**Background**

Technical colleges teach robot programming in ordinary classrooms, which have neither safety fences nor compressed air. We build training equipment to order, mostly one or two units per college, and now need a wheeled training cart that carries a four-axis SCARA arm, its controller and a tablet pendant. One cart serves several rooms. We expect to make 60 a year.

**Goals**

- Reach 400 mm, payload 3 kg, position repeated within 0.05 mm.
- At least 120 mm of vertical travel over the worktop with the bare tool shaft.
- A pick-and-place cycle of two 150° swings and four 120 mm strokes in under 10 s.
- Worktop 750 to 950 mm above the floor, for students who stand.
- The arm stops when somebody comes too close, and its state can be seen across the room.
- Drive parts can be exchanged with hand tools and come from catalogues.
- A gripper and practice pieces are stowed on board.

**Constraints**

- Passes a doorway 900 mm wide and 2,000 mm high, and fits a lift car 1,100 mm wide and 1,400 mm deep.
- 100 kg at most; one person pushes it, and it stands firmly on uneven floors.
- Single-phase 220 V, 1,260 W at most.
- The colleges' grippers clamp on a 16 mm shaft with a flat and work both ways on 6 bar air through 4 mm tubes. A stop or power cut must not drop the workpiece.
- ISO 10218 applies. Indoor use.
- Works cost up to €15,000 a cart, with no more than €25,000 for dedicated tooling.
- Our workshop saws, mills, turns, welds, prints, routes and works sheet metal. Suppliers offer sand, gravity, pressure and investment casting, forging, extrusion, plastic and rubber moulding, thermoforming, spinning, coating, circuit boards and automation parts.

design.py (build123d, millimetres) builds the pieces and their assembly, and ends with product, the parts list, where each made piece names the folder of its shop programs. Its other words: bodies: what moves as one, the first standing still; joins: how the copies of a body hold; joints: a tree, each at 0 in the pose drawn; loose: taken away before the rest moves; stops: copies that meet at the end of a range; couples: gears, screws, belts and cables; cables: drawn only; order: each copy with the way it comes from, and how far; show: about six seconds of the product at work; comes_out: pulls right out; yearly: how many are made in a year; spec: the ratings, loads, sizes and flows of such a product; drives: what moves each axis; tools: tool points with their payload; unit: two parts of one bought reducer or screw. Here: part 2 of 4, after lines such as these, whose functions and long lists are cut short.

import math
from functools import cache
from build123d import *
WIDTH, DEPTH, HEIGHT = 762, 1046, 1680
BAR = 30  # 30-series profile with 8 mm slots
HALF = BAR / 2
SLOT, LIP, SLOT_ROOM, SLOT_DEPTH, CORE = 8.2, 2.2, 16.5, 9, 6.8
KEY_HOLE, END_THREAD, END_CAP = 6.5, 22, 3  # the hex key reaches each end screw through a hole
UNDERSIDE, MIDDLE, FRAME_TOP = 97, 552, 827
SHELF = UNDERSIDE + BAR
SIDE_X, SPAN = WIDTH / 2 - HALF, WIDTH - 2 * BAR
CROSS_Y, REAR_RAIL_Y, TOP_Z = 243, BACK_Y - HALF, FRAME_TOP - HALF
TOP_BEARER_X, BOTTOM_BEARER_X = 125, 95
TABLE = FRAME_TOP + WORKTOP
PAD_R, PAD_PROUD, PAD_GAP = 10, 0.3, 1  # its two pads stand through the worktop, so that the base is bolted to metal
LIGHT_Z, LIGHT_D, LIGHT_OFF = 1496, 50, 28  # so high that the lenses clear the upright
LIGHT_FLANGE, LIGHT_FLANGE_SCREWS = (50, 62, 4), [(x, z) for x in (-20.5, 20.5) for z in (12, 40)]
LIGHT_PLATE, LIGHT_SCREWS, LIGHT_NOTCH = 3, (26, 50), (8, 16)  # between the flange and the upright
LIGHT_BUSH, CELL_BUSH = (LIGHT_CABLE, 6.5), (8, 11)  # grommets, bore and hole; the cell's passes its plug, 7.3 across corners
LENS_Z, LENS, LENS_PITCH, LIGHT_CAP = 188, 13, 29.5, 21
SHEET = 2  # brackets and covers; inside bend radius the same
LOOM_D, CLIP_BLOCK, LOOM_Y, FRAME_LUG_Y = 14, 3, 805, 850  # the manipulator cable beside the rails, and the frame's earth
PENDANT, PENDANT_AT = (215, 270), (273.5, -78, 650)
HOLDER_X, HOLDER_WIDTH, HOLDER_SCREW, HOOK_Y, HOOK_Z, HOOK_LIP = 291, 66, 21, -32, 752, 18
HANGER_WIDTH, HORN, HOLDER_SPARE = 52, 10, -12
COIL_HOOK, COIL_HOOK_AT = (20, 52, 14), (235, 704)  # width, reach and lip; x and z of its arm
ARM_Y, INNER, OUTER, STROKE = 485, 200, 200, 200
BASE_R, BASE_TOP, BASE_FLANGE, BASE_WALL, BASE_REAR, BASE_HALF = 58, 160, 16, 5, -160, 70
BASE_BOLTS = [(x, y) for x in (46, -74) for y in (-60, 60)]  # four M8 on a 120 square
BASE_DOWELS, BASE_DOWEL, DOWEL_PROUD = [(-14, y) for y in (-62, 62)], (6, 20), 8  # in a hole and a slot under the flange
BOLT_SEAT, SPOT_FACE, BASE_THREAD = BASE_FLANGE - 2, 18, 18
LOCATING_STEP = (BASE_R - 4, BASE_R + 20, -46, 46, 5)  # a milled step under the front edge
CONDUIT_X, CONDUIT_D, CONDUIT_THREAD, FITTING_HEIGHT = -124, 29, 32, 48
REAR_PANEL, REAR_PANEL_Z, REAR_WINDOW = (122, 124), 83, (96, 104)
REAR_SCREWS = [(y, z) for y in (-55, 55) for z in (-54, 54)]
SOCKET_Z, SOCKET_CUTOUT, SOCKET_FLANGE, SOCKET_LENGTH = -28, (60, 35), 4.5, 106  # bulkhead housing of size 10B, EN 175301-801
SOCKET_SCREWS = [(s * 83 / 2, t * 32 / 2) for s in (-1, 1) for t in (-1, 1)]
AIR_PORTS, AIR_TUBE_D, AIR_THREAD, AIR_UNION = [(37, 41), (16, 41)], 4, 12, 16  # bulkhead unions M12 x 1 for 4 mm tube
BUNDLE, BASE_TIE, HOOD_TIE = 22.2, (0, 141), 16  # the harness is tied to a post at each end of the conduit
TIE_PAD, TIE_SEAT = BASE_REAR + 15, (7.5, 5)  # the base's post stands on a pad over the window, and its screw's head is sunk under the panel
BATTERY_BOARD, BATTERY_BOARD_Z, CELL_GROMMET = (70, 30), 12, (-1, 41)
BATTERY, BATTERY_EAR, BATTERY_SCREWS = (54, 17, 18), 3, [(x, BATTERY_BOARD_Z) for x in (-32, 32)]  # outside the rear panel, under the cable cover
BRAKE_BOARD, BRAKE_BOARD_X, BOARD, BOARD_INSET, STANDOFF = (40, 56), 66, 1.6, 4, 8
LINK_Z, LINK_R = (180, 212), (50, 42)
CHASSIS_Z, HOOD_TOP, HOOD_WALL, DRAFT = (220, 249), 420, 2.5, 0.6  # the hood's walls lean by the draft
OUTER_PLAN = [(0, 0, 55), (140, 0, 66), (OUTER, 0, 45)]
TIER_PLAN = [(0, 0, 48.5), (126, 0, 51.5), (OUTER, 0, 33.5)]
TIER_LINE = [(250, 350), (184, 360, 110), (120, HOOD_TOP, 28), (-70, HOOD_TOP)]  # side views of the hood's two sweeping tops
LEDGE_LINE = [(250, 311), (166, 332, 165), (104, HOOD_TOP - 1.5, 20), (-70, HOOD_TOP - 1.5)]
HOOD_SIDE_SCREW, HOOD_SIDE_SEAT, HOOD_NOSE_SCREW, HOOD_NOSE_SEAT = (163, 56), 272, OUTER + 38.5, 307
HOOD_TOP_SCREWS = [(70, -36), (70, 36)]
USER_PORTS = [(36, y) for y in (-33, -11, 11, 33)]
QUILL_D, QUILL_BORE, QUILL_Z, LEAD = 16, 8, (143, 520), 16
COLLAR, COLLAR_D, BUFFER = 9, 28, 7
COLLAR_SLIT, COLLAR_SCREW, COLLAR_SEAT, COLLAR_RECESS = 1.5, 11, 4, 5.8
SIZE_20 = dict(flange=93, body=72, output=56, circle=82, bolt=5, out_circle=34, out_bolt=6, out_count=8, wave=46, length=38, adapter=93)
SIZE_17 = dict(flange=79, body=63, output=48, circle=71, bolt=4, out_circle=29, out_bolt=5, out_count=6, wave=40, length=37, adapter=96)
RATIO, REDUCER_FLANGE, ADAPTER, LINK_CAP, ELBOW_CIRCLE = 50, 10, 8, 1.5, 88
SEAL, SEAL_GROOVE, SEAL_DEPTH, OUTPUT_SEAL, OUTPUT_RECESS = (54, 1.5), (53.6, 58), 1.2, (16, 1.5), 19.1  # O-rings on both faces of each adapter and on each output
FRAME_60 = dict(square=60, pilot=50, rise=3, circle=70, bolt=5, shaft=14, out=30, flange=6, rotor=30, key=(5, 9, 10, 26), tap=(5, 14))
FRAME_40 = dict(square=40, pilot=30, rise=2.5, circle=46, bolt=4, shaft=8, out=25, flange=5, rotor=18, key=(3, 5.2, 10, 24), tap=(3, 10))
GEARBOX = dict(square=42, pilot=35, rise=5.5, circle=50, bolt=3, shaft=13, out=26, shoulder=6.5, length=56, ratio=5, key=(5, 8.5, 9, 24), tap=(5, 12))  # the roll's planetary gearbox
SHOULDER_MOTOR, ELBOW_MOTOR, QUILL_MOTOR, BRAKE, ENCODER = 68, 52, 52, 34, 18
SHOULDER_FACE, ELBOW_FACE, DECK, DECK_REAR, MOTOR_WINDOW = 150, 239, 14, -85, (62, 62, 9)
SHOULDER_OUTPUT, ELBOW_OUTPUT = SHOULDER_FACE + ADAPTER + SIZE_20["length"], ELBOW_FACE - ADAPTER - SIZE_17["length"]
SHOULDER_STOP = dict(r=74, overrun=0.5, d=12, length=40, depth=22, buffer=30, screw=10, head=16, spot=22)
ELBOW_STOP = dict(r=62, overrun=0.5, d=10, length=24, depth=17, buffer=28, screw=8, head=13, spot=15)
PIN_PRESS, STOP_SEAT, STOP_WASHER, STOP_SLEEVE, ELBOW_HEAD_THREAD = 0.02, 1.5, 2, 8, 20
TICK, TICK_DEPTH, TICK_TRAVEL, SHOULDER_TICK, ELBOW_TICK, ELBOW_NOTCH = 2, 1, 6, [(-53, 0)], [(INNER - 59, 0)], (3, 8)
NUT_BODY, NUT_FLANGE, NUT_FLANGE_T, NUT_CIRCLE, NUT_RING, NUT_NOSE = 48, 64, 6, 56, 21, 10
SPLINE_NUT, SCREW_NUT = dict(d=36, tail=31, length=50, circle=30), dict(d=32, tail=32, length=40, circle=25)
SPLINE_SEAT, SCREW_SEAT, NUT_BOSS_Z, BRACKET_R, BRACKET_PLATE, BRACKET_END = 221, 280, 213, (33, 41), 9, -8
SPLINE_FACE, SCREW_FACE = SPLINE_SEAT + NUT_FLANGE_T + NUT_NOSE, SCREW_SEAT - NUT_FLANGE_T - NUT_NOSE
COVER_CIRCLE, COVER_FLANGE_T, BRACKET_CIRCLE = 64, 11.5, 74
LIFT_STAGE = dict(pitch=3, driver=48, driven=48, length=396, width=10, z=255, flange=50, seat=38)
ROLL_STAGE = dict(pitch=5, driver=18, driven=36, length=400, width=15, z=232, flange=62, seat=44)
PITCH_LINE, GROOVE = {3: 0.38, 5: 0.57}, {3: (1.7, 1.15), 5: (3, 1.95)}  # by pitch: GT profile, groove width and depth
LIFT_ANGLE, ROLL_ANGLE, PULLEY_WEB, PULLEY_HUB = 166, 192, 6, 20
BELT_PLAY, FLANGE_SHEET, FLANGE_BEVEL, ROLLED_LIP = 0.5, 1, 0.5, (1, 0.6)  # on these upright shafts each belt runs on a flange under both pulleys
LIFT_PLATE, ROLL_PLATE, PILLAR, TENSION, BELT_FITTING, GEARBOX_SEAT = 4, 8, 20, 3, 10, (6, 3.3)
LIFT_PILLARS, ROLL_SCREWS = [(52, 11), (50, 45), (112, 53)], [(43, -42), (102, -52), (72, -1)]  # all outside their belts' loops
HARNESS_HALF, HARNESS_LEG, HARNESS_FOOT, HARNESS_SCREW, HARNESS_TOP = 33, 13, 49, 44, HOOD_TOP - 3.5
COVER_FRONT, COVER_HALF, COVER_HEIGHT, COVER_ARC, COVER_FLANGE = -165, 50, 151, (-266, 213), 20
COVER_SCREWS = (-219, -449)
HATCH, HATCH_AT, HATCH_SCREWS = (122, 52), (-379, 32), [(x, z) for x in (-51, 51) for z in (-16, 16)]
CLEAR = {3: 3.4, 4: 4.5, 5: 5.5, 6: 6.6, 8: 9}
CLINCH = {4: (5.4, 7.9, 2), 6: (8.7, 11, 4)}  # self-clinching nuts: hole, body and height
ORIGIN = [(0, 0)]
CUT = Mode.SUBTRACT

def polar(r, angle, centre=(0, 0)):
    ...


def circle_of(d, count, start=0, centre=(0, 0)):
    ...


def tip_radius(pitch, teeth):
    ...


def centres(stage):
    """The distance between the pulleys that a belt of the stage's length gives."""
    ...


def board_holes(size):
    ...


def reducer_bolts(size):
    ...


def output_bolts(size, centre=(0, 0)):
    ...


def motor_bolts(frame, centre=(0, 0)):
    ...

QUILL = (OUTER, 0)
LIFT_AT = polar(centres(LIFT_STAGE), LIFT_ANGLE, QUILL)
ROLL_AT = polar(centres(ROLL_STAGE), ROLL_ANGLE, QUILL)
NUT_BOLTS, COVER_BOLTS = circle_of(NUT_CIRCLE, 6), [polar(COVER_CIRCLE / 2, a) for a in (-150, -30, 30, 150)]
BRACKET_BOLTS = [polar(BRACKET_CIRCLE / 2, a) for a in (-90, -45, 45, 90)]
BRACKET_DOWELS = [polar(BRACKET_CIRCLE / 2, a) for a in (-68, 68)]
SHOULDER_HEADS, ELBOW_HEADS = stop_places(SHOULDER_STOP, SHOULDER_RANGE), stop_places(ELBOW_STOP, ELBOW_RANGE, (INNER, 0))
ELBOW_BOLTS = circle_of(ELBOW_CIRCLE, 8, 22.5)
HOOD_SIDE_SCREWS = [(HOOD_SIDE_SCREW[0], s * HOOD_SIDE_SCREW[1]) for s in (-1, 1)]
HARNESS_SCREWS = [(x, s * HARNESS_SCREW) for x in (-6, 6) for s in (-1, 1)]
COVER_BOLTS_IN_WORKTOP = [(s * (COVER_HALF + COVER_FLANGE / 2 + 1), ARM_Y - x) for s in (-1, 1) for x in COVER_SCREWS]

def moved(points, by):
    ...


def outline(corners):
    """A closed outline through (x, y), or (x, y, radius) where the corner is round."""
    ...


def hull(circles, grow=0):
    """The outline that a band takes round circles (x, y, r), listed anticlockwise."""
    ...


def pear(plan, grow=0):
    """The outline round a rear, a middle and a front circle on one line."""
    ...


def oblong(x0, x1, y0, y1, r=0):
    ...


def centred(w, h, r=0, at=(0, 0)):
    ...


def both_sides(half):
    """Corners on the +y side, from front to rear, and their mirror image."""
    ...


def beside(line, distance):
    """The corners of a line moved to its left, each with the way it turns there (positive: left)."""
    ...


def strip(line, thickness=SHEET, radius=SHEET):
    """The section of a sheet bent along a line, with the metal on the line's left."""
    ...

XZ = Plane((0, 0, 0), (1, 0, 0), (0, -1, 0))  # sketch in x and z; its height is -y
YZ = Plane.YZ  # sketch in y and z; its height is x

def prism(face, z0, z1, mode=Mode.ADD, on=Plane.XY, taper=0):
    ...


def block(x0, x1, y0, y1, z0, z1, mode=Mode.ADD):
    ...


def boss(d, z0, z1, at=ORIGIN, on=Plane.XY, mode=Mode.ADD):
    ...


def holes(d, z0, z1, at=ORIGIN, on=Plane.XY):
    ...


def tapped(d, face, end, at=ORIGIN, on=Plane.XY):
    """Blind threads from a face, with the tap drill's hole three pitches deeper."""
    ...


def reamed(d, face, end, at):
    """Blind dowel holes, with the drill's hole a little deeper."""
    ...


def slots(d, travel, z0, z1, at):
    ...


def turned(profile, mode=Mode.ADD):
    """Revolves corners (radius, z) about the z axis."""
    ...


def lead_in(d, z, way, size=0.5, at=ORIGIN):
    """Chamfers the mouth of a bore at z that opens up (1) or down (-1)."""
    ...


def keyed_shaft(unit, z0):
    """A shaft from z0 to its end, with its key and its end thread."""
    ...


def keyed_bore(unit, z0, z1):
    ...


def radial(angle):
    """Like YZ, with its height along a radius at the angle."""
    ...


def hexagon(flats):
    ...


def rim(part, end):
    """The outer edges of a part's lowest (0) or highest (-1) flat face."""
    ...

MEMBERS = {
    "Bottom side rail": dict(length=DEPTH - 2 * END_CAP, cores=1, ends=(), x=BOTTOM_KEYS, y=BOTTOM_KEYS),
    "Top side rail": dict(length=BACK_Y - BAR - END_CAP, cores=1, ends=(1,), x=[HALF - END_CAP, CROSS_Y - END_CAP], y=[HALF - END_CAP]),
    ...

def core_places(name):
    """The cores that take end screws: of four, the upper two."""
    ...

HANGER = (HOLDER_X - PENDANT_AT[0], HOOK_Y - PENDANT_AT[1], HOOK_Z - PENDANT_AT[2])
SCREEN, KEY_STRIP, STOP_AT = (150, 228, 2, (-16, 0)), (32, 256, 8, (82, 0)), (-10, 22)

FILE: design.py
@cache
def make_pendant():
    w, h = PENDANT
    x, y, z = HANGER
    with BuildPart() as case:
        prism(centred(w, h, 18), -30, 0, on=XZ)
        fillet(case.edges().filter_by(Plane.XZ), 5)
        prism(oblong(-60, 70, -110, 124, 20), 0.2 - y, -30, on=XZ)
        hanger = [(-1, 0), (2.2, 0), (2.2, -6), (7, -14), (10, -14), (10, -12), (6, -5), (6, 6), (-1, 6)]  # flared, to find the holder's lip
        prism(outline(moved(hanger, (y, z))), x - HANGER_WIDTH / 2, x + HANGER_WIDTH / 2, on=YZ)
        boss(18, w / 2 - 8, w / 2 + 3, [(15, 109)], YZ)  # strap lug
        for window in (SCREEN, KEY_STRIP):
            prism(centred(*window), -1.5, 0, CUT, XZ)
        prism(centred(14, 3, 1, (27, 4 - h / 2)), -2, 0, CUT, XZ)  # notch that lifts the USB port's cover
        boss(18, h / 2 - 2, h / 2 + 12, [(45, 18)])  # mode key
        block(43, 47, 10, 26, h / 2 + 12, h / 2 + 22)
        with Locations(Pos(-55, 16, -h / 2 - 4) * Rot(0, 50, 0)):  # cable sleeve
            Cone(5, 9, 44)
    return case.part


@cache
def make_pendant_screen():
    with BuildPart() as screen:
        prism(centred(*SCREEN), -1.5, -0.3, on=XZ)
    return screen.part


@cache
def make_pendant_keys():
    with BuildPart() as keys:
        prism(centred(*KEY_STRIP), -1.5, 0, on=XZ)
        left, right = (KEY_STRIP[3][0] + s * KEY_STRIP[0] / 2 for s in (-1, 1))
        prism(outline([(left, -68), (right, -80), (right, 91), (left, 79)]), 0, 0.3, on=XZ)  # membrane
        boss(9, 0, 0.8, [(KEY_STRIP[3][0] + s * 7, -50 + 13 * k) for s in (-1, 1) for k in range(10)], XZ)
        boss(3.5, 0, 0.5, [(KEY_STRIP[3][0], 98 + 7 * k) for k in range(3)], XZ)  # status lamps
    return keys.part


@cache
def make_stop_collar():
    with BuildPart() as collar:
        boss(26, 0, 9)
    return collar.part


@cache
def make_stop_button():
    with BuildPart() as button:
        turned([(0, 0), (8, 0), (8, 3), (15, 4), (15, 16, 4), (0, 17)])
    return button.part


@cache
def make_pendant_holder():
    """From the middle of its screws, on the rail's face. Two horns on its lip lead the hanger in and keep it from sliding off."""
    z, gap = HOOK_Z - TOP_Z, HANGER_WIDTH / 2 + 0.5
    with BuildPart() as holder:
        prism(strip([(HOOK_Y, z + HORN), (HOOK_Y, z - HOOK_LIP), (0, z - HOOK_LIP), (0, 12)]), -HOLDER_WIDTH / 2, HOLDER_WIDTH / 2, on=YZ)
        half = [(gap, z), (gap, z + HORN / 2), (gap + 3.5, z + HORN)]
        prism(outline([*half, *((-x, y) for x, y in half[::-1])]), -HOOK_Y - SHEET, -HOOK_Y, CUT, XZ)
        holes(CLEAR[6], 0, SHEET, [(s * HOLDER_SCREW, y) for s in (-1, 1) for y in (0, HOLDER_SPARE)], XZ)
    return holder.part


@cache
def make_cable_hook():
    """From its screw, on the back of the top front rail. The coil lifts off to the front once the pendant is down."""
    (width, reach, lip), z = COIL_HOOK, COIL_HOOK_AT[1] - TOP_Z
    with BuildPart() as hook:
        prism(strip([(-reach, z + lip), (-reach, z), (SHEET, z), (SHEET, 12)]), -width / 2, width / 2, on=YZ)
        holes(CLEAR[6], -SHEET, 0, ORIGIN, XZ)
    return hook.part


# ---- Stack light: about its own axis, z from its lower end
@cache
def make_light_base():
    r, back, (w, h, t) = LIGHT_D / 2, LIGHT_OFF - LIGHT_PLATE, LIGHT_FLANGE
    seams = [p for z in (97, 165) for p in ((r, z - 1), (r - 1, z), (r, z + 1))]
    with BuildPart() as base:
        turned([(0, 44), (16, 44), (r, 66), *seams, (r, LENS_Z), (0, LENS_Z)])
        prism(outline([(-16, back), (-16, -16, 10), (16, -16, 10), (16, back)]), 0, h)
        prism(oblong(-w / 2, w / 2, 0, h, 3), -back, t - back, on=XZ)
        holes(CLEAR[4], -back, t - back, LIGHT_FLANGE_SCREWS, XZ)
        block(-8, 8, back - 10, back, 2, h - 4, CUT)  # room for the cable and the plate's screw heads
        for s in (-1, 1):  # the sounder's two mouths
            block(s * 2, s * 13, -r, 8 - r, 115, 132, CUT)
    return base.part


@cache
def make_light_plate():
    """Takes the light's four screws to the upright's one slot; the cable comes out of the slot through its notch."""
    w, h, _ = LIGHT_FLANGE
    with BuildPart() as plate:
        prism(oblong(-w / 2, w / 2, 0, h, 3), 0, LIGHT_PLATE)
        prism(centred(LIGHT_NOTCH[0], 2 * LIGHT_NOTCH[1], 3), 0, LIGHT_PLATE, CUT)
        holes(CLEAR[6], 0, LIGHT_PLATE, [(0, z) for z in LIGHT_SCREWS])
        holes(4, 0, LIGHT_PLATE, LIGHT_FLANGE_SCREWS)
    return plate.part


@cache
def make_cable_bush(size, web):
    """A rubber grommet for a wall of that thickness, with a lip at each end."""
    bore, r = size[0] / 2 + 0.05, size[1] / 2 + 0.04
    with BuildPart() as bush:
        turned([(bore, -1.5), (r, -1.5), (r + 0.4, 0), (r, 0), (r, web), (r + 1, web), (r + 1, web + 1.5), (bore, web + 1.5)])
    return bush.part


@cache
def make_light_tier(height):
    with BuildPart() as tier:
        boss(LIGHT_D, 0, height)
        chamfer(rim(tier, -1), 0.8)
    return tier.part


# ---- Cable cover: in the arm's coordinates
def cover_arc(grow=0):
    """The cover's side view: level, then an arc down to the worktop."""
    x, r = COVER_ARC[0], COVER_ARC[1] + grow
    centre, foot = (x, COVER_HEIGHT - COVER_ARC[1]), SHEET * 2
    end = 180 - math.degrees(math.asin((foot - centre[1]) / r))
    return [polar(r, 90 + (end - 90) * k / 2, centre) for k in range(3)]


def cover_side_view(grow=0):
    arc = cover_arc(grow)
    with BuildSketch() as view:
        with BuildLine():
            ThreePointArc(*arc)
            Polyline(arc[2], (COVER_FRONT, arc[2][1]), (COVER_FRONT, arc[0][1]), arc[0])
        make_face()
    return view.sketch.face()


@cache
def make_cover_left():
    with BuildPart() as side:
        prism(cover_side_view(), -COVER_HALF, SHEET - COVER_HALF, on=XZ)
        prism(strip([(COVER_HALF - SHEET, 10), (COVER_HALF - SHEET, 0), (COVER_HALF + COVER_FLANGE, 0)]), cover_arc()[2][0] + 4, COVER_FRONT, on=YZ)
        holes(CLEAR[5], 0, SHEET, [(x, abs(COVER_BOLTS_IN_WORKTOP[0][0])) for x in COVER_SCREWS])
        holes(CLINCH[4][0], -COVER_HALF, 0, moved(HATCH_SCREWS, HATCH_AT), XZ)
        prism(centred(HATCH[0] - 40, HATCH[1] - 16, 6, HATCH_AT), -COVER_HALF, 0, CUT, XZ)
    return side.part


@cache
def make_cover_right():
    with BuildPart() as side:
        add(make_cover_left())
        mirror(about=Plane.XZ, mode=Mode.REPLACE)
    return side.part


@cache
def make_cover_top():
    outer, inner = cover_arc(), cover_arc(-SHEET)
    centre = Vector(COVER_ARC[0], COVER_HEIGHT - COVER_ARC[1])
    inner[1:] = [centre + (Vector(p) - centre) * (1 - SHEET / COVER_ARC[1]) for p in outer[1:]]
    with BuildPart() as top:
        with BuildSketch(XZ):
            with BuildLine():
                ThreePointArc(*outer)
                ThreePointArc(*inner)
                Line(outer[2], inner[2])
                Polyline(outer[0], (COVER_FRONT, outer[0][1]), (COVER_FRONT, inner[0][1]), inner[0])
            make_face()
        extrude(amount=COVER_HALF - SHEET, both=True)
    return top.part


@cache
def make_hatch():
    with BuildPart() as hatch:
        prism(centred(*HATCH, 3), 0, SHEET)
        holes(CLEAR[4], 0, SHEET, HATCH_SCREWS)
    return hatch.part


# ---- Base and inner link: sand castings
def base_plan(wall=0):
    r, half, waist = BASE_R - wall, BASE_HALF - wall, 48 - wall
    rear = BASE_REAR + 2 + 1.6 * wall
    side = [(r, r, r), (-56 + 0.4 * wall, r, 14), (-66 + 0.4 * wall, waist, 8), (-87 - wall, waist, 6 + wall), (-87 - wall, half, 10 - 0.4 * wall), (rear, half, 10)]
    return outline(both_sides(side))


STOCK = 3  # on the faces that are milled


@cache
def base_room():
    """The hollow that the core leaves, under the motor's deck and the conduit's roof."""
    with BuildPart() as deck:
        prism(oblong(DECK_REAR, 70, -70, 70), BASE_TOP, SHOULDER_FACE - DECK, taper=3)
        fillet(rim(deck, 0), 3)
    with BuildPart() as room:
        prism(base_plan(BASE_WALL), -STOCK, BASE_TOP - 12, taper=1.5)
        fillet(rim(room, -1), 3)
        add(deck.part, mode=CUT)
        prism(outline([(BASE_REAR, BASE_TIE[1] - 20), (TIE_PAD - 2, BASE_TIE[1] - 20), (TIE_PAD, BASE_TIE[1] - 8), (TIE_PAD, BASE_TOP), (BASE_REAR, BASE_TOP)]), -8, 8, CUT, XZ)
    return room.part


@cache
def base_outside():
    """The base as cast, with stock on the underside and on the rear pad."""
    with BuildPart() as base:
        prism(base_plan(), BASE_FLANGE - 1, BASE_TOP, taper=1)
        fillet(rim(base, -1), 3)
        prism(oblong(BASE_REAR, BASE_R + 2, -BASE_HALF - 4, BASE_HALF + 4, 10), -STOCK, BASE_FLANGE, taper=1)
        prism(oblong(BASE_REAR - 1.8 * STOCK, BASE_REAR + 8, -REAR_PANEL[0] / 2 - 4, REAR_PANEL[0] / 2 + 4), -STOCK, REAR_PANEL_Z + REAR_PANEL[1] / 2 + 3, taper=1)
    return base.part


DOWEL_FIT = BASE_DOWEL[0] + 0.03


def dowel_slot():
    """Points at the other dowel."""
    x, y = BASE_DOWELS[1]
    return hull([(x, y + s, DOWEL_FIT / 2) for s in (-1, 1)])


@cache
def make_base():
    with BuildPart() as base:
        add(base_outside())
        add(base_room(), mode=CUT)
        block(BASE_REAR, 2 * BASE_R, -100, 100, 0, BASE_TOP, Mode.INTERSECT)
        holes(SIZE_20["flange"] + 0.04, SHOULDER_FACE, BASE_TOP)
        lead_in(SIZE_20["flange"] + 0.04, BASE_TOP, 1)
        prism(centred(*MOTOR_WINDOW), 120, SHOULDER_FACE, CUT)
        holes(SIZE_20["bolt"], 130, SHOULDER_FACE, reducer_bolts(SIZE_20))
        holes(SHOULDER_STOP["screw"], 130, BASE_TOP, SHOULDER_HEADS)
        holes(SHOULDER_STOP["spot"], BASE_TOP - STOP_SEAT, BASE_TOP, SHOULDER_HEADS)
        slots(TICK, TICK_TRAVEL, BASE_TOP - TICK_DEPTH, BASE_TOP, SHOULDER_TICK)
        reamed(DOWEL_FIT, 0, DOWEL_PROUD + 1, BASE_DOWELS[:1])
        prism(dowel_slot(), 0, DOWEL_PROUD + 1, CUT)
        holes(CONDUIT_THREAD, 140, BASE_TOP, [(CONDUIT_X, 0)])
        holes(CLEAR[8], 0, BASE_FLANGE, BASE_BOLTS)
        holes(SPOT_FACE, BOLT_SEAT, BASE_FLANGE, BASE_BOLTS)
        prism(centred(*REAR_WINDOW, 9, (0, REAR_PANEL_Z)), BASE_REAR, BASE_REAR + 16, CUT, YZ)
        holes(4, BASE_REAR, BASE_REAR + 16, moved(REAR_SCREWS, (0, REAR_PANEL_Z)), YZ)
        holes(CLEAR[4], BASE_REAR, TIE_PAD, [BASE_TIE], YZ)
        holes(TIE_SEAT[0], BASE_REAR, BASE_REAR + TIE_SEAT[1], [BASE_TIE], YZ)
        prism(oblong(*LOCATING_STEP), 0, 3, CUT)
    return base.part


LINK_POCKET = [(94, 3, 6), (128, 3, 6), (138, 38.5, 6), (52, 42.5, 6)]


@cache
def link_pocket():
    """One of the two pockets under the link, beside the rib along its middle."""
    with BuildPart() as pocket:
        prism(outline(LINK_POCKET), LINK_Z[0] - STOCK, LINK_Z[1] - 6, taper=2)
        fillet(rim(pocket, -1), 3)
    return pocket.part


@cache
def link_outside():
    """The inner link as cast, with stock on the underside."""
    with BuildPart() as link:
        prism(hull([(0, 0, LINK_R[0]), (INNER, 0, LINK_R[1])]), LINK_Z[0] - STOCK, LINK_Z[1], taper=1)
        fillet(rim(link, -1), 3)
        with Locations((INNER + LINK_R[1], 0, LINK_Z[1] - 12)):  # the groove in its nose
            Cone(1.2, 2.4, 26, mode=CUT)
        with Locations((-LINK_R[0], 0, sum(LINK_Z) / 2)):  # the shoulder's zero notch
            Cone(1.2, 2.4, 40, mode=CUT)
    return link.part


CAP_D, CAP_SEAT = 50, 2  # the caps over the output screws


@cache
def make_inner_link():
    z0, z1 = LINK_Z
    with BuildPart() as link:
        add(link_outside())
        add([link_pocket(), link_pocket().mirror(Plane.XZ)], mode=CUT)
        block(-100, INNER + 100, -100, 100, z0 - STOCK, z0, CUT)
        for size, x, face, near, far in ((SIZE_20, 0, SHOULDER_OUTPUT, z0, z1), (SIZE_17, INNER, ELBOW_OUTPUT, z1, z0)):
            way, at = math.copysign(1, far - near), [(x, 0)]
            holes(size["body"] + 4, near, face - 2.5 * way, at)
            holes(size["output"] + 0.04, near, face, at)
            lead_in(size["output"] + 0.04, face - 2.5 * way, -way, at=at)
            holes(OUTPUT_RECESS, face, face + SEAL_DEPTH * way, at)
            holes(CAP_D - 2 * CAP_SEAT, far, face + (size["out_bolt"] + 2) * way, at)
            holes(CAP_D, far, far - LINK_CAP * way, at)
            holes(CLEAR[size["out_bolt"]], z0, z1, output_bolts(size, (x, 0)))
        tapped(ELBOW_STOP["screw"], z1, z1 - ELBOW_HEAD_THREAD, ELBOW_HEADS)
        holes(ELBOW_STOP["spot"], z1 - STOP_SEAT, z1, ELBOW_HEADS)
        slots(TICK, TICK_TRAVEL, z1 - TICK_DEPTH, z1, ELBOW_TICK)
        reamed(SHOULDER_STOP["d"] - PIN_PRESS, z0, z0 + SHOULDER_STOP["depth"], [(SHOULDER_STOP["r"], 0)])
    return link.part


@cache
def make_link_cap():
    with BuildPart() as cap:
        boss(CAP_D - 0.6, 0, LINK_CAP)
        block(CAP_D / 2 - 1.6, CAP_D / 2, -2.5, 2.5, 0, LINK_CAP, CUT)  # to prise it out by
    return cap.part


@cache
def make_rear_panel():
    with BuildPart() as panel:
        prism(centred(*REAR_PANEL, 4), 0, SHEET)
        holes(CLEAR[4], 0, SHEET, REAR_SCREWS)
        prism(centred(*SOCKET_CUTOUT, 3, (0, SOCKET_Z)), 0, SHEET, CUT)
        holes(CLINCH[4][0], 0, SHEET, moved(SOCKET_SCREWS, (0, SOCKET_Z)) + BATTERY_SCREWS)
        holes(4.2, 0, SHEET, moved(board_holes(BATTERY_BOARD), (0, BATTERY_BOARD_Z)))
        holes(AIR_THREAD + 0.5, 0, SHEET, AIR_PORTS)
        holes(CELL_BUSH[1], 0, SHEET, [CELL_GROMMET])
    return panel.part


@cache
def make_socket():
    """The manipulator cable's bulkhead housing and hood, size 10B; z points into the base."""
    with BuildPart() as socket:
        prism(centred(93, 43, 4), -SOCKET_FLANGE, 0)
        prism(centred(SOCKET_CUTOUT[0] - 1, SOCKET_CUTOUT[1] - 1, 3), 0, 12)
        prism(centred(73, 43, 6), 18 - SOCKET_LENGTH, -SOCKET_FLANGE)
        boss(28, -SOCKET_LENGTH, 18 - SOCKET_LENGTH)
        holes(LOOM_D, -SOCKET_LENGTH, 10 - SOCKET_LENGTH)
        holes(CLEAR[4], -SOCKET_FLANGE, 0, SOCKET_SCREWS)
    return socket.part


@cache
def make_battery():
    """The encoders' cell in its open holder. It stays with the arm, and is changed with the cable cover off."""
    with BuildPart() as pack:
        prism(centred(*BATTERY[:2], 2), 0, BATTERY[2])
        prism(centred(74, 12, 3), 0, BATTERY_EAR)
        holes(CLEAR[4], 0, BATTERY_EAR, moved(BATTERY_SCREWS, (0, -BATTERY_BOARD_Z)))
    return pack.part


@cache
def make_tie_post(reach):
    """A post with its tie drawn tight round the harness, which runs along y at that reach from the sheet."""
    with BuildPart() as post:
        boss(9, 0, reach - BUNDLE / 2)
        boss(BUNDLE + 3, -2.5, 2.5, [(0, reach)], XZ)
        holes(BUNDLE, -5, 5, [(0, reach)], XZ)
        holes(4, 0, 8)
    return post.part


@cache
def make_board(size):
    with BuildPart() as board:
        prism(centred(*size, 2), 0, BOARD)
        holes(3.2, 0, BOARD, board_holes(size))
    return board.part


@cache
def make_conduit_fitting():
    with BuildPart() as fitting:
        turned([(12.5, -10), (16, -10), (16, 0), (20, 0), (20, 16), (18, 17), (21, 22), (21, 26), (19, 29), (22, 31), (22, FITTING_HEIGHT, 2), (CONDUIT_D / 2 + 0.2, FITTING_HEIGHT), (CONDUIT_D / 2 + 0.2, 24), (12.5, 24)])
    return fitting.part


@cache
def make_air_fitting():
    """A push-in bulkhead union for 4 mm tube, M12 x 1, 14 across flats."""
    r = AIR_THREAD / 2
    with BuildPart() as fitting:
        prism(hexagon(14), 0, 5)
        turned([(0, -AIR_UNION), (4.5, -AIR_UNION), (4.5, -12), (r, -12), (r, 5), (4, 5), (4, 9), (5, 9), (5, 11), (0, 11)])
        holes(AIR_TUBE_D + 0.2, -AIR_UNION, 11)
    return fitting.part


@cache
def make_panel_part():
    """The body of a 10 mm panel socket or push button."""
    with BuildPart() as part:
        turned([(0, -16), (4, -16), (4, -10), (5, -10), (5, 0), (7, 0), (7, 8), (5, 8), (5, 13), (0, 13)])
    return part.part


# ---- Servo motors: the mounting face on z = 0, the shaft up
def frame_of(square):
    return FRAME_60 if square == 60 else FRAME_40


def motor_section(frame):
    """The square body, with its corners relieved for the screws."""
    a, b = frame["square"] / 2, frame["circle"] / math.sqrt(8) - frame["bolt"]
    return outline([c for s, t in ((1, 1), (-1, 1), (-1, -1), (1, -1)) for c in [(s * a, t * b), (s * b, t * b, 3), (s * b, t * a)][:: s * t]])


@cache
def make_motor(square, length):
    frame = frame_of(square)
    with BuildPart() as motor:
        prism(centred(square, square, square / 7), -frame["flange"], 0)
        prism(motor_section(frame), -length, -frame["flange"])
        boss(frame["pilot"] - 0.02, 0, frame["rise"])
        holes(CLEAR[frame["bolt"]], -frame["flange"], 0, motor_bolts(frame))
        holes(frame["rotor"] + 1, 10 - length, -12)
        holes(frame["shaft"] + 0.06, -length, frame["rise"])
    return motor.part


@cache
def make_rotor(square, length):
    frame = frame_of(square)
    with BuildPart() as rotor:
        keyed_shaft(frame, 1 - length)
        boss(frame["rotor"], 10.05 - length, -12.05)
    return rotor.part


@cache
def make_encoder(square):
    with BuildPart() as encoder:
        prism(motor_section(frame_of(square)), -ENCODER, 0)
        holes(square / 2, 4 - ENCODER, 0)
        for y in (-7, 7):  # keyed sockets for power and signal
            block(-7, 7, y - 4.5, y + 4.5, -ENCODER - 8, -ENCODER)
    return encoder.part


@cache
def make_brake():
    with BuildPart() as brake:
        prism(motor_section(FRAME_40), -BRAKE, 0)
        holes(9, -BRAKE, 0)
    return brake.part


# ---- Planetary gearbox: the mounting face on z = 0, the output up, the motor below
CARRIER, INPUT_HUB, INPUT_SCREW = (-24, -4), 20, -39


@cache
def make_gearbox_case():
    rear = -GEARBOX["length"]
    with BuildPart() as case:
        prism(centred(GEARBOX["square"], GEARBOX["square"], 3), rear, 0)
        boss(GEARBOX["pilot"] - 0.02, 0, GEARBOX["rise"])
        holes(17.06, CARRIER[1], GEARBOX["rise"])
        holes(30.06, CARRIER[0] - 0.05, CARRIER[1] + 0.05)
        holes(INPUT_HUB + 1, rear, CARRIER[0])
        holes(FRAME_40["pilot"] + 0.02, rear, rear + 3)
        holes(GEARBOX["bolt"], -8, 0, motor_bolts(GEARBOX))
        holes(FRAME_40["bolt"], rear, rear + 9, motor_bolts(FRAME_40))
        holes(6, 0, GEARBOX["square"] / 2, [(0, INPUT_SCREW)], YZ)  # for the key of the input's set screw
    return case.part


@cache
def make_gearbox_output():
    with BuildPart() as output:
        boss(30, *CARRIER)
        boss(17, CARRIER[1], GEARBOX["shoulder"])
        keyed_shaft(GEARBOX, GEARBOX["shoulder"])
    return output.part


@cache
def make_gearbox_input():
    rear = -GEARBOX["length"]
    with BuildPart() as hub:
        boss(INPUT_HUB, rear + 4, CARRIER[0] - 0.5)
        keyed_bore(FRAME_40, rear, rear + FRAME_40["out"] + 1)
        holes(3, 0, INPUT_HUB / 2, [(0, INPUT_SCREW)], YZ)
    return hub.part


# ---- Strain-wave units: the input face on z = 0, the output up
def size_of(number):
    return SIZE_20 if number == 20 else SIZE_17


def cross_roller(size, play):
    """The raceway between case and output, from below."""
    r = size["output"] / 2 + play
    return [(r, 18), (r, 23 - play), (r + 3, 26), (r, 29 + play)]


WAVE_SCREWS, WAVE_SCREW_Z = (120, -120), 15


@cache
def make_reducer_case(number):
    size = size_of(number)
    flange, body, cup, pilot = size["flange"] / 2, size["body"] / 2, size["wave"] / 2 + 0.9, FRAME_60["pilot"] / 2
    groove = [d / 2 for d in SEAL_GROOVE]
    with BuildPart() as case:
        turned([(cup, -3), (pilot - 0.01, -3), (pilot - 0.01, 0), (groove[0], 0), (groove[0], SEAL_DEPTH), (groove[1], SEAL_DEPTH), (groove[1], 0), (flange, 0), (flange, REDUCER_FLANGE), (body, REDUCER_FLANGE),
                (body, size["length"] - 3.5), (size["output"] / 2 + 0.04, size["length"] - 3.5), *cross_roller(size, 0.04)[:0:-1], (size["output"] / 2 + 0.04, 17.9), (cup, 17.9)])
        holes(CLEAR[size["bolt"]], 0, REDUCER_FLANGE, reducer_bolts(size))
    return case.part


@cache
def make_flexspline(number):
    size = size_of(number)
    cup, top = size["wave"] / 2 + 0.1, size["length"]
    with BuildPart() as output:
        turned([(cup, 0), (cup + 0.7, 0), (cup + 0.7, 18), *cross_roller(size, 0), (size["output"] / 2, top), (7, top), (7, 27), (10.5, 27), (10.5, 25), (cup, 25)])
        holes(size["out_bolt"], top - 11, top, output_bolts(size))
    return output.part


@cache
def make_wave_generator(number):
    """Its hub ends flush with the plain shaft, against the end washer, and two set screws keep it there."""
    r, hub = size_of(number)["wave"] / 2, FRAME_60["out"] - ADAPTER
    with BuildPart() as wave:
        turned([(0, 0), (r, 0), (r, 8), (12, 8), (12, hub), (0, hub)])
        keyed_bore(FRAME_60, 0, hub)
        for angle in WAVE_SCREWS:
            holes(4, 0, 12, [(0, WAVE_SCREW_Z)], radial(angle))
    return wave.part


@cache
def make_o_ring(size):
    with BuildPart() as ring:
        Torus(sum(size) / 2, size[1] / 2)
    return ring.part


def adapter_section(size):
    r, bore = size["adapter"] / 2, FRAME_60["pilot"] / 2 + 0.01
    return [(bore + 0.5, 0), (r - 0.5, 0), (r, 0.5), (r, ADAPTER - 0.5), (r - 0.5, ADAPTER), (bore + 0.5, ADAPTER), (bore, ADAPTER - 0.5), (bore, 0.5)]


@cache
def make_adapter(number):
    """Centres the motor and the reducer in one bore."""
    size = size_of(number)
    with BuildPart() as adapter:
        turned(adapter_section(size))
        if size is SIZE_20:  # the reducer's screws pass through it into the base
            holes(CLEAR[size["bolt"]], 0, ADAPTER, reducer_bolts(size))
        else:  # it takes the reducer's screws, and has its own into the chassis
            holes(size["bolt"], 0, ADAPTER, reducer_bolts(size))
            holes(CLEAR[4], 0, ADAPTER, ELBOW_BOLTS)
        holes(FRAME_60["bolt"], 0, ADAPTER, motor_bolts(FRAME_60))
        inside, outside = (d / 2 for d in SEAL_GROOVE)
        turned([(inside, 0), (outside, 0), (outside, SEAL_DEPTH), (inside, SEAL_DEPTH)], CUT)
    return adapter.part


# ---- Outer link
NUT_BOSS, CHASSIS_FLOOR, CHASSIS_REAR = 83.5, 4, [(-OUTER_PLAN[0][2], 0)]
CHASSIS_POCKETS = [  # the belt channel, and pockets that lighten it
    [(*ROLL_AT, 19), (*QUILL, 32)],
    [(72, 16, 9), (108, 22, 8), (104, 38, 8), (70, 44, 10)],
    [(128, 26, 7), (150, 33, 7), (144, 48, 8), (128, 48, 7)],
    [(120, -53, 6.5), (146, -52, 7)],
]


@cache
def make_chassis():
    z0, z1 = CHASSIS_Z
    with BuildPart() as chassis:
        prism(pear(OUTER_PLAN), z0, z1)
        fillet(rim(chassis, 0), 3)
        boss(NUT_BOSS, NUT_BOSS_Z, z0, [QUILL])
        # Elbow drive, from below
        holes(SIZE_17["adapter"] + 0.04, z0, ELBOW_FACE)
        lead_in(SIZE_17["adapter"] + 0.04, z0, -1)
        prism(centred(*MOTOR_WINDOW), ELBOW_FACE - 0.5, z1, CUT)
        holes(4, ELBOW_FACE, z1, ELBOW_BOLTS + HARNESS_SCREWS)
        reamed(ELBOW_STOP["d"] - PIN_PRESS, z0, z0 + ELBOW_STOP["depth"], [(ELBOW_STOP["r"], 0)])
        holes(ELBOW_NOTCH[0], z0, z0 + ELBOW_NOTCH[1], CHASSIS_REAR)
        for circles in CHASSIS_POCKETS:
            prism(hull(circles), z0 + CHASSIS_FLOOR, z1, CUT)
        # Spline nut, its cover and the screw nut's bracket
        holes(2 * BRACKET_R[0], SPLINE_SEAT, z1, [QUILL])
        holes(NUT_BODY + 0.02, NUT_BOSS_Z, z1, [QUILL])
        lead_in(NUT_BODY + 0.02, SPLINE_SEAT, 1, at=[QUILL])
        holes(4, NUT_BOSS_Z, SPLINE_SEAT, moved(NUT_BOLTS, QUILL))
        tapped(3, NUT_BOSS_Z, NUT_BOSS_Z + 5.5, moved(COVER_BOLTS, QUILL))
        holes(CLEAR[4], NUT_BOSS_Z, z1, moved(BRACKET_BOLTS, QUILL))
        holes(7.5, NUT_BOSS_Z, z0, moved(BRACKET_BOLTS, QUILL))
        reamed(4, z1, z1 - 6, moved(BRACKET_DOWELS, QUILL))
        tapped(4, z1, z1 - 13, LIFT_PILLARS + ROLL_SCREWS)
        tapped(3, z1, z1 - 9, HOOD_SIDE_SCREWS)
    return chassis.part


def under(line, drop=0):
    """All that lies below one of the hood's sweeping tops, or a wall's thickness below it."""
    corners = [(*p, c[2] - drop * math.copysign(1, turn)) if turn else p for c, (p, turn) in zip(line, beside([c[:2] for c in line], drop))]
    return outline([*corners, (corners[-1][0], 200), (corners[0][0], 200)])


def hood_tier(plan, line, wall, edge, drop):
    with BuildPart() as tier:
        prism(pear(plan, -wall), CHASSIS_Z[1], HOOD_TOP + 5, taper=DRAFT)
        prism(under(line, drop), -80, 80, Mode.INTERSECT, XZ)
        fillet([e for e in tier.edges() if min(v.Z for v in e.vertices()) > 300], edge)
    return tier.part

@cache
def hood_outside():
    with BuildPart() as hood:
        add(hood_tier(OUTER_PLAN, LEDGE_LINE, 0, 4, 0))
        add(hood_tier(TIER_PLAN, TIER_LINE, 0, 3.5, 0))
    return hood.part


def post(d, z0, z1, at, mode=Mode.ADD):
    """Round, and widening upward by the mould's draft."""
    with Locations(*((x, y, (z0 + z1) / 2) for x, y in at)):
        Cone(d / 2, d / 2 + (z1 - z0) * math.tan(math.radians(DRAFT)), z1 - z0, mode=mode)


def to_the_side(x, y, r):
    """A slot from a screw out through the hood's side wall."""
    return hull([(x, y, r), (x + 4, 1.2 * y, r)])


@cache
def hood_room():
    """The hood's inside, less the bosses and pads of its five screws."""
    with BuildPart() as room:
        add(hood_tier(OUTER_PLAN, LEDGE_LINE, HOOD_WALL, 1.5, HOOD_WALL))
        add(hood_tier(TIER_PLAN, TIER_LINE, HOOD_WALL, 1.5, HOOD_WALL))
        post(10, HARNESS_TOP, HOOD_TOP, HOOD_TOP_SCREWS, CUT)
        for x, y in HOOD_SIDE_SCREWS:
            prism(to_the_side(x, y, 3.3), CHASSIS_Z[1], HOOD_SIDE_SEAT, CUT, taper=-DRAFT)
            prism(to_the_side(x, y, 5.25), HOOD_SIDE_SEAT - HOOD_WALL, 370, CUT, taper=-DRAFT)
        prism(hull([(HOOD_NOSE_SCREW, 0, 4.4), (HOOD_NOSE_SCREW + 10, 0, 4.4)]), SCREW_SEAT + BRACKET_PLATE, 320, CUT, taper=-DRAFT)
    return room.part


@cache
def hood_openings():
    """Screw grooves and holes, and the openings for the quill and the ports."""
    z0, nose = CHASSIS_Z[1], [(HOOD_NOSE_SCREW, 0)]
    with BuildPart() as openings:
        for x, y in HOOD_SIDE_SCREWS:
            prism(to_the_side(x, y, 3.1), HOOD_SIDE_SEAT, 375, taper=-DRAFT)
        post(3.2, z0 - 1, HOOD_SIDE_SEAT + 1, HOOD_SIDE_SCREWS)
        post(3.2, SCREW_SEAT, HOOD_NOSE_SEAT + 1, nose)
        post(6, HOOD_NOSE_SEAT, 330, nose)
        post(37, 335, 400, [QUILL])
        prism(hull([(0, 0, 24), (*USER_PORTS[0], 9), (*USER_PORTS[-1], 9)]), 410, HOOD_TOP + 1, taper=-3)
        post(CLEAR[4], 410, HOOD_TOP + 1, HOOD_TOP_SCREWS)
    return openings.part


@cache
def make_hood():
    with BuildPart() as hood:
        add(hood_outside())
        add(hood_room(), mode=CUT)
        add(hood_openings(), mode=CUT)
    return hood.part


@cache
def make_harness_leg():
    """Two of these straddle the elbow motor."""
    foot, top, y = CHASSIS_Z[1] + SHEET, HARNESS_TOP - SHEET, HARNESS_HALF + SHEET
    with BuildPart() as leg:
        prism(strip([(HARNESS_FOOT, foot), (y, foot), (y, top), (y - 14, top)]), -HARNESS_LEG, HARNESS_LEG, on=YZ)
        holes(CLEAR[4], foot - SHEET, foot, [p for p in HARNESS_SCREWS if p[1] > 0])
        holes(CLEAR[4], -y, -HARNESS_HALF, [(0, HARNESS_TOP - HOOD_TIE)], XZ)
    return leg.part


@cache
def make_harness_plate():
    """Carries the conduit, the user ports and the brake board, under the hood's top."""
    with BuildPart() as plate:
        prism(outline(both_sides([(90, 43, 6), (24, 43, 4), (14, HARNESS_HALF, 4), (-28, HARNESS_HALF, 14)])), -SHEET, 0)
        holes(CONDUIT_THREAD + 0.5, -SHEET, 0)
        holes(AIR_THREAD + 0.5, -SHEET, 0, USER_PORTS[:2])
        holes(10.2, -SHEET, 0, USER_PORTS[2:])
        holes(CLINCH[4][0], -SHEET, 0, HOOD_TOP_SCREWS)
        holes(4.2, -SHEET, 0, moved(board_holes(BRAKE_BOARD), (BRAKE_BOARD_X, 0)))
    return plate.part


@cache
def make_nut_bracket():
    """Holds the screw nut over the two large pulleys; about the quill's axis."""
    z0, top = CHASSIS_Z[1], SCREW_SEAT + BRACKET_PLATE
    with BuildPart() as bracket:
        boss(2 * BRACKET_R[1], z0, top)
        holes(2 * BRACKET_R[0], z0, SCREW_SEAT)
        block(-50, BRACKET_END, -50, 50, z0, SCREW_SEAT, CUT)
        holes(NUT_BODY + 0.02, SCREW_SEAT, top)
        lead_in(NUT_BODY + 0.02, SCREW_SEAT, -1)
        holes(4, SCREW_SEAT, top, NUT_BOLTS)
        tapped(4, z0, z0 + 9, BRACKET_BOLTS)
        reamed(4.03, z0, z0 + 6, BRACKET_DOWELS)
        tapped(3, top, top - 9, [(HOOD_NOSE_SCREW - OUTER, 0)])
    return bracket.part


NUT_COVER = [(16.2, -32), (17, -32), (18, -31), (18, -COVER_FLANGE_T), (36, -COVER_FLANGE_T), (38, 2 - COVER_FLANGE_T), (38, 0), (25, 0), (25, -8), (16.2, -8)]


@cache
def make_nut_cover():
    with BuildPart() as cover:
        turned(NUT_COVER)
        holes(CLEAR[3], -COVER_FLANGE_T, 0, COVER_BOLTS)
    return cover.part


# ---- Ball screw spline: nuts and rings from the flange's seat, the pulley end up
SPLINE_GROOVES = circle_of(QUILL_D + 1, 4, 45)


@cache
def make_quill():
    """With its spline grooves; the ball thread is not drawn"""
    length = QUILL_Z[1] - QUILL_Z[0]
    with BuildPart() as quill:
        boss(QUILL_D, 0, length)
        chamfer(quill.edges().filter_by(GeomType.CIRCLE), 0.5)
        holes(QUILL_BORE, 0, length)
        holes(3, 0, length, SPLINE_GROOVES)
        block(-QUILL_D / 2, 1 - QUILL_D / 2, -8, 8, 6, 22, CUT)  # flat for the tool's clamp
    return quill.part


def ball_rows(r, play):
    """Two rows of balls between a nut and its outer ring, from below."""
    return [p for z in (-10, 0) for p in ((r + play, z - 2.5 - play), (r + 2.5 + play, z), (r + play, z + 2.5 + play))]


@cache
def make_nut_ring(d):
    low = NUT_FLANGE_T - NUT_RING
    with BuildPart() as ring:
        turned([(NUT_BODY / 2, low), (NUT_BODY / 2, 0), (NUT_FLANGE / 2, 0), (NUT_FLANGE / 2, NUT_FLANGE_T), (d / 2 + 0.04, NUT_FLANGE_T), *ball_rows(d / 2, 0.04)[::-1], (d / 2 + 0.04, low)])
        holes(CLEAR[4], 0, NUT_FLANGE_T, NUT_BOLTS)
    return ring.part


@cache
def make_nut(spline):
    nut = SPLINE_NUT if spline else SCREW_NUT
    top, r = NUT_FLANGE_T + NUT_NOSE, nut["d"] / 2
    step = [(nut["tail"] / 2, NUT_FLANGE_T - NUT_RING), (r, NUT_FLANGE_T - NUT_RING)] if spline else []
    with BuildPart() as part:
        turned([(QUILL_D / 2 + 0.03, top - nut["length"]), (nut["tail"] / 2, top - nut["length"]), *step, *ball_rows(r, 0), (r, top), (QUILL_D / 2 + 0.03, top)])
        holes(4, top - 8, top, circle_of(nut["circle"], 6))
        if spline:
            boss(2.94, top - nut["length"], top, SPLINE_GROOVES)
    return part.part


@cache
def make_buffer():
    with BuildPart() as buffer:
        boss(26, 0, BUFFER)
        holes(QUILL_D + 2, 0, BUFFER)
    return buffer.part


COLLAR_SECTION = [(8.52, 0), (13.5, 0), (COLLAR_D / 2, 0.5), (COLLAR_D / 2, COLLAR - 0.5), (13.5, COLLAR), (8.52, COLLAR), (8.02, COLLAR - 0.5), (8.02, 0.5)]


@cache
def make_collar():
    """Slit, and drawn shut on the hard quill by one screw."""
    screw, r = [(COLLAR_SCREW, COLLAR / 2)], COLLAR_D / 2
    with BuildPart() as collar:
        turned(COLLAR_SECTION)
        block(0, r, -COLLAR_SLIT / 2, COLLAR_SLIT / 2, 0, COLLAR, CUT)
        holes(COLLAR_RECESS, COLLAR_SEAT, r, screw, XZ)
        holes(CLEAR[3], 0, COLLAR_SEAT, screw, XZ)
        holes(3, -r, 0, screw, XZ)
    return collar.part


# ---- Belt drives
def toothed(pitch, teeth):
    """The section of pulley stock, with its round-bottomed grooves."""
    tip, (width, depth) = tip_radius(pitch, teeth), GROOVE[pitch]
    with BuildSketch() as wheel:
        Circle(tip)
        with PolarLocations(0, teeth):
            add(hull([(tip - depth + width / 2, 0, width / 2), (tip + 1, 0, 0.6 * width)]), mode=CUT)
    return wheel.sketch.face()


def flange_face(spline):
    """Where a nut's pulley has its flange, from the nut's face, and the way that is down: the screw nut hangs upside down."""
    return (ROLL_STAGE["z"] - BELT_PLAY - SPLINE_FACE, -1) if spline else (SCREW_FACE - LIFT_STAGE["z"] + BELT_PLAY, 1)


def nut_pulley_section(spline, rolled=True):
    """From the nut's face: a skirt that pilots on the nut, a web, a recess for the screw heads, and the flange's seat with its lip, rolled over or as turned."""
    stage, nut = (ROLL_STAGE, SPLINE_NUT) if spline else (LIFT_STAGE, SCREW_NUT)
    r, skirt, heads, seat = tip_radius(stage["pitch"], stage["driven"]), nut["d"] / 2 + 0.01, nut["circle"] / 2 + 4, stage["seat"] / 2
    (face, down), (wall, high) = flange_face(spline), ROLLED_LIP
    end, inner, outer = face + down * FLANGE_SHEET, seat - wall, seat + wall
    tip = end + down * (high if rolled else round(high * (outer**2 - inner**2) / (seat**2 - inner**2), 2))
    lip = [(r, face), (seat, face), *([(seat, end), (outer, end), (outer, tip)] if rolled else [(seat, tip)]), (inner, tip), (inner, end)]
    web = [(heads, PULLEY_WEB), (9, PULLEY_WEB), (9, 0), (skirt, 0)]
    if spline:
        top = face + stage["width"] + 2 * BELT_PLAY
        return [*lip[::-1], (r, top), (heads, top), *web, (skirt, end + 0.5), (skirt + 0.5, end)]
    low = -3
    return [(skirt + 0.5, low), (r, low), *lip, (heads, end), *web, (skirt, low + 0.5)]


@cache
def make_nut_pulley(spline, rolled=True):
    stage, nut = (ROLL_STAGE, SPLINE_NUT) if spline else (LIFT_STAGE, SCREW_NUT)
    with BuildPart() as pulley:
        turned(nut_pulley_section(spline, rolled))
        prism(toothed(stage["pitch"], stage["driven"]), -10, 20, Mode.INTERSECT)
        holes(CLEAR[4], 0, PULLEY_WEB, circle_of(nut["circle"], 6))
    return pulley.part


@cache
def make_pulley_flange(spline):
    """A stock flange: the belt's edge runs on z = 0, and the rim falls away to lead it on."""
    stage = ROLL_STAGE if spline else LIFT_STAGE
    bore, tip, r, t = stage["seat"] / 2 + 0.03, tip_radius(stage["pitch"], stage["driven"]), stage["flange"] / 2, FLANGE_SHEET
    with BuildPart() as flange:
        turned([(bore, -t), (tip, -t), (r, -t - FLANGE_BEVEL), (r, -FLANGE_BEVEL), (tip, 0), (bore + 0.4, 0), (bore, -0.4)])
    return flange.part


# Flanged stock pulleys with a DIN 6885 keyway: stage, shaft, and the hub's end from the belt's lower edge
LIFT_FACE, GEARBOX_FACE = CHASSIS_Z[1] + PILLAR + LIFT_PLATE, CHASSIS_Z[1] + ROLL_PLATE
LIFT_HUB = LIFT_FACE - FRAME_40["out"] - LIFT_STAGE["z"]
STOCK_PULLEYS = {"Lift motor pulley": (LIFT_STAGE, FRAME_40, LIFT_HUB), "Roll pinion": (ROLL_STAGE, GEARBOX, GEARBOX_FACE - GEARBOX["shoulder"] - ROLL_STAGE["z"])}
FLANGE = BELT_PLAY + FLANGE_SHEET
HUB_SCREWS, HUB_SCREW_Z = (0, 90), (LIFT_HUB - FLANGE) / 2


@cache
def make_stock_pulley(name):
    stage, unit, hub = STOCK_PULLEYS[name]
    r, w = tip_radius(stage["pitch"], stage["driver"]), stage["width"]
    with BuildPart() as pulley:
        prism(toothed(stage["pitch"], stage["driver"]), -BELT_PLAY, w + BELT_PLAY)
        boss(2 * r + 4, -FLANGE, -BELT_PLAY)
        boss(2 * r + 4, w + BELT_PLAY, w + FLANGE)
        boss(PULLEY_HUB, hub, w / 2)
        keyed_bore(unit, -w, 2 * w)
        for angle in HUB_SCREWS if stage is LIFT_STAGE else ():
            holes(3, 0, PULLEY_HUB / 2, [(0, HUB_SCREW_Z)], radial(angle))
    return pulley.part


@cache
def make_belt(length):
    """The belt's back, from the driven pulley's axis toward +x; its teeth are not drawn"""
    stage = next(s for s in (LIFT_STAGE, ROLL_STAGE) if s["length"] == length)
    wheels = [(0, 0, tip_radius(stage["pitch"], stage["driven"])), (centres(stage), 0, tip_radius(stage["pitch"], stage["driver"]))]
    with BuildPart() as belt:
        prism(hull(wheels, 0.4 * stage["pitch"]), 0, stage["width"])
        prism(hull(wheels), 0, stage["width"], CUT)
    return belt.part


@cache
def make_pillar():
    """A male-female standoff, M4."""
    with BuildPart() as pillar:
        prism(hexagon(7), 0, PILLAR)
        boss(4, -8, 0)
        holes(4, PILLAR - 10, PILLAR)
    return pillar.part


LIFT_FEET, ROLL_FEET = (moved(feet, (-x, -y)) for feet, (x, y) in ((LIFT_PILLARS, LIFT_AT), (ROLL_SCREWS, ROLL_AT)))
ROLL_PLAN = [(*ROLL_FEET[0], 7), (*ROLL_FEET[1], 7), (*motor_bolts(GEARBOX)[0], 5.5), (*ROLL_FEET[2], 6), (*motor_bolts(GEARBOX)[1], 5.5)]


@cache
def make_lift_plate():
    """Slides on three pillars to tension its belt; about the motor's axis."""
    screws = circle_of(FRAME_40["circle"], 2, -45)
    with BuildPart() as plate:
        prism(hull([(*LIFT_FEET[0], 7), (*screws[0], 5.5), (*LIFT_FEET[2], 7), (*LIFT_FEET[1], 7)]), 0, LIFT_PLATE)
        holes(FRAME_40["pilot"] + 0.3, 0, LIFT_PLATE)
        holes(FRAME_40["bolt"], 0, LIFT_PLATE, screws)
        slots(CLEAR[4], TENSION, 0, LIFT_PLATE, LIFT_FEET)
    return plate.part


@cache
def make_roll_plate():
    """Slides on the chassis to tension its belt; about the gearbox's axis."""
    with BuildPart() as plate:
        prism(hull(ROLL_PLAN), 0, ROLL_PLATE)
        holes(GEARBOX["pilot"] + 0.02, 0, ROLL_PLATE)
        lead_in(GEARBOX["pilot"] + 0.02, ROLL_PLATE, 1)
        holes(CLEAR[3], 0, ROLL_PLATE, motor_bolts(GEARBOX))
        holes(GEARBOX_SEAT[0], 0, GEARBOX_SEAT[1], motor_bolts(GEARBOX))
        slots(CLEAR[4], TENSION, 0, ROLL_PLATE, ROLL_FEET)
    return plate.part


# ---- Standard parts
HEADS = {"ISO4762": {3: (5.5, 3), 4: (7, 4), 5: (8.5, 5), 6: (10, 6), 8: (13, 8), 10: (16, 10)}, "ISO7380": {3: (5.7, 1.65), 4: (7.6, 2.2), 5: (9.5, 2.75), 6: (10.5, 3.3), 8: (14, 4.4)}}
KEYS = {"ISO4762": {3: 2.5, 4: 3, 5: 4, 6: 5, 8: 6, 10: 8}, "ISO7380": {3: 2, 4: 2.5, 5: 3, 6: 4, 8: 5}, "ISO4026": {3: 1.5, 4: 2}}


@cache
def make_screw(standard, d, length):
    head, high = HEADS[standard][d] if standard in HEADS else (d, 0)
    with BuildPart() as screw:
        if standard == "ISO4762":
            boss(head, 0, high)
        elif standard == "ISO7380":
            turned([(0, 0), (head / 2, 0), (head / 2, 0.15 * high), (0.42 * head, 0.55 * high), (0.3 * head, 0.85 * high), (0.2 * head, high), (0, high)])
        boss(d, -length, 0)
        prism(hexagon(KEYS[standard][d]), high - 0.45 * d, high, CUT)
    return screw.part


@cache
def make_hex_nut(d, flats, height):
    with BuildPart() as nut:
        prism(hexagon(flats), 0, height)
        holes(d, 0, height)
    return nut.part


@cache
def make_sleeve(bore, d, height):
    """A washer or a clinched standoff."""
    with BuildPart() as sleeve:
        boss(d, 0, height)
        holes(bore, 0, height)
    return sleeve.part


def make_bumper(stop):
    return make_sleeve(stop["d"] + 0.04, stop["buffer"], stop["length"] - stop["depth"])


@cache
def make_clinch_nut(d):
    shank, body, height = CLINCH[d]
    with BuildPart() as nut:
        boss(body, 0, height)
        boss(shank, -0.9, 0)
        holes(d, -0.9, height)
    return nut.part


@cache
def make_dowel(d, length):
    with BuildPart() as dowel:
        boss(d, 0, length)
        chamfer(dowel.edges().filter_by(GeomType.CIRCLE), d / 10)
    return dowel.part


# ---- Where each copy sits, on which body, and in which order it goes in
AT, BODIES = {}, {"frame": []}
UP, DOWN, LEFT, RIGHT, FRONT, REAR = (0, 0, 1), (0, 0, -1), (-1, 0, 0), (1, 0, 0), (0, -1, 0), (0, 1, 0)
FLIP = Rot(180, 0, 0)
COVER = Pos(0, ARM_Y, TABLE) * Rot(0, 0, -90)
ARM = COVER * Pos(0, 0, PAD_PROUD)
ELBOW = ARM * Pos(INNER, 0, 0)
WRIST = ELBOW * Pos(OUTER, 0, 0)
CORNERS = [Pos(s * WIDTH / 2, y, 0) * Rot(0, 0, a) for s, y, a in ((-1, 0, 0), (1, 0, 90), (1, DEPTH, 180), (-1, DEPTH, 270))]


def facing(at, normal, across=None):
    return Plane(at, across, normal).location if across else Plane(at, z_dir=normal).location


def point(place, *local):
    return tuple(round(v, 3) for v in (place * Pos(*local) if local else place).position)


def axis(place, local=UP):
    return tuple(round(v, 6) for v in (place * Pos(*local)).position - place.position)


def spread(place, points, z=0, turn=Pos()):
    return [place * Pos(x, y, z) * turn for x, y in points]


def copies(piece, places, on="frame"):
    """Records copies of a piece on their body, and gives their names."""
    known, places = AT.setdefault(piece, []), places if isinstance(places, list) else [places]
    names = [f"{piece}-{len(known) + k + 1}" for k in range(len(places))]
    known.extend(places)
    BODIES.setdefault(on, []).extend(names)
    return names


def step(names, way=UP, travel=40):
    return [{"put": names, "from": way, "travel": travel}]


def put(piece, places, way=UP, travel=40, on="frame"):
    return step(copies(piece, places, on), way, travel)


def group(name, steps, way=UP, travel=40):
    return [{"group": name, "steps": steps}, *step(["@" + name], way, travel)]


def along_axis(piece, places, on="frame", travel=20):
    """Puts each copy in along its own z axis."""
    names, ways = copies(piece, places, on), [axis(p) for p in places]
    return [s for way in dict.fromkeys(ways) for s in step([n for n, w in zip(names, ways) if w == way], way, travel)]


def screws(piece, places, on="frame"):
    return along_axis(piece, places, on, screw_size(piece)[2] + 10)


def screw_size(piece):
    d, length = piece.split(" M")[1].split(",")[0].split("x")
    return {"Cap": "ISO4762", "Button": "ISO7380", "Set": "ISO4026"}[piece.split()[0]], int(d), int(length)


def hammer_nuts(places):
    """Each place is on a profile's face, with x along the slot."""
    return [{"put": [n], "from": axis(p), "travel": 12, "turn": {"at": point(p), "axis": axis(p), "angle": 90}} for n, p in zip(copies("Hammer nut", places), places)]


def slot_screws(places, thickness):
    length = max(n for n in (10, 12, 16) if n < thickness + SLOT_DEPTH)
    return screws(f"Button screw M6x{length}", [p * Pos(0, 0, thickness) for p in places])


JOINS = []


def join(a, b, how):
    JOINS.extend([name, b, how] for name in ([a] if isinstance(a, str) else a))


def last(piece):
    return f"{piece}-{len(AT[piece])}"


def pressed(piece, places, into, on="frame"):
    """Presses each copy in along its own z axis."""
    steps = along_axis(piece, places, on)
    join([name for s in steps for name in s["put"]], into, "press")
    return steps


def earth_stud(place, sheet, on="frame"):
    # Only the stud is welded; lugs, washer and nut follow with the wiring. The aluminium cabinet takes aluminium studs
    piece = "Cabinet earth stud" if sheet.startswith("Cabinet") else "Earth stud"
    steps = along_axis(piece, [place], on)
    join(last(piece), sheet, "weld")
    return steps


def end_screws(name, place, ends=None):
    size = MEMBERS[name]
    return screws("Button screw M8x20", [p for end in ends or size["ends"] for p in spread(place, core_places(name), end * (size["length"] + 2 * LIP) - LIP, Pos() if end else FLIP)])


def slid_in(name, place, way, travel):
    """A member with its end screws started, whose heads slide along the slots of its neighbours."""
    steps = put(name, place) + end_screws(name, place)
    return group(last(name).lower(), steps, way, travel)


def across(y, z, length=SPAN):
    return facing((-length / 2, y, z), RIGHT, REAR)


def lengthwise(x, y, z):
    return facing((x, y, z), REAR, LEFT)


def standing(x, y, z):
    return facing((x, y, z), UP, REAR)


def lower_frame():
    z, sides = UNDERSIDE + HALF, (-SIDE_X, SIDE_X)
    bearer = lengthwise(BOTTOM_BEARER_X, BAR, z)
    steps = put("Bottom bearer", bearer) + end_screws("Bottom bearer", bearer)
    for y in (HALF, DEPTH - HALF):
        steps += put("Bottom cross rail", across(y, z), LEFT, SPAN / 2) + end_screws("Bottom cross rail", across(y, z))
    steps += put("Bottom side rail", [lengthwise(x, END_CAP, z) for x in sides], FRONT, DEPTH)
    for x in sides:
        steps += slid_in("Front post", standing(x, HALF, SHELF), FRONT, 50) + slid_in("Rear post", standing(x, DEPTH - HALF, SHELF), REAR, 50)
    for k, x in enumerate(sides):
        steps += pressed("End cap", [facing((x, END_CAP, z), FRONT, UP), facing((x, DEPTH - END_CAP, z), REAR, UP)], f"Bottom side rail-{k + 1}")
    return steps


CASTOR_TURNS = (20, 125, 190, 300)
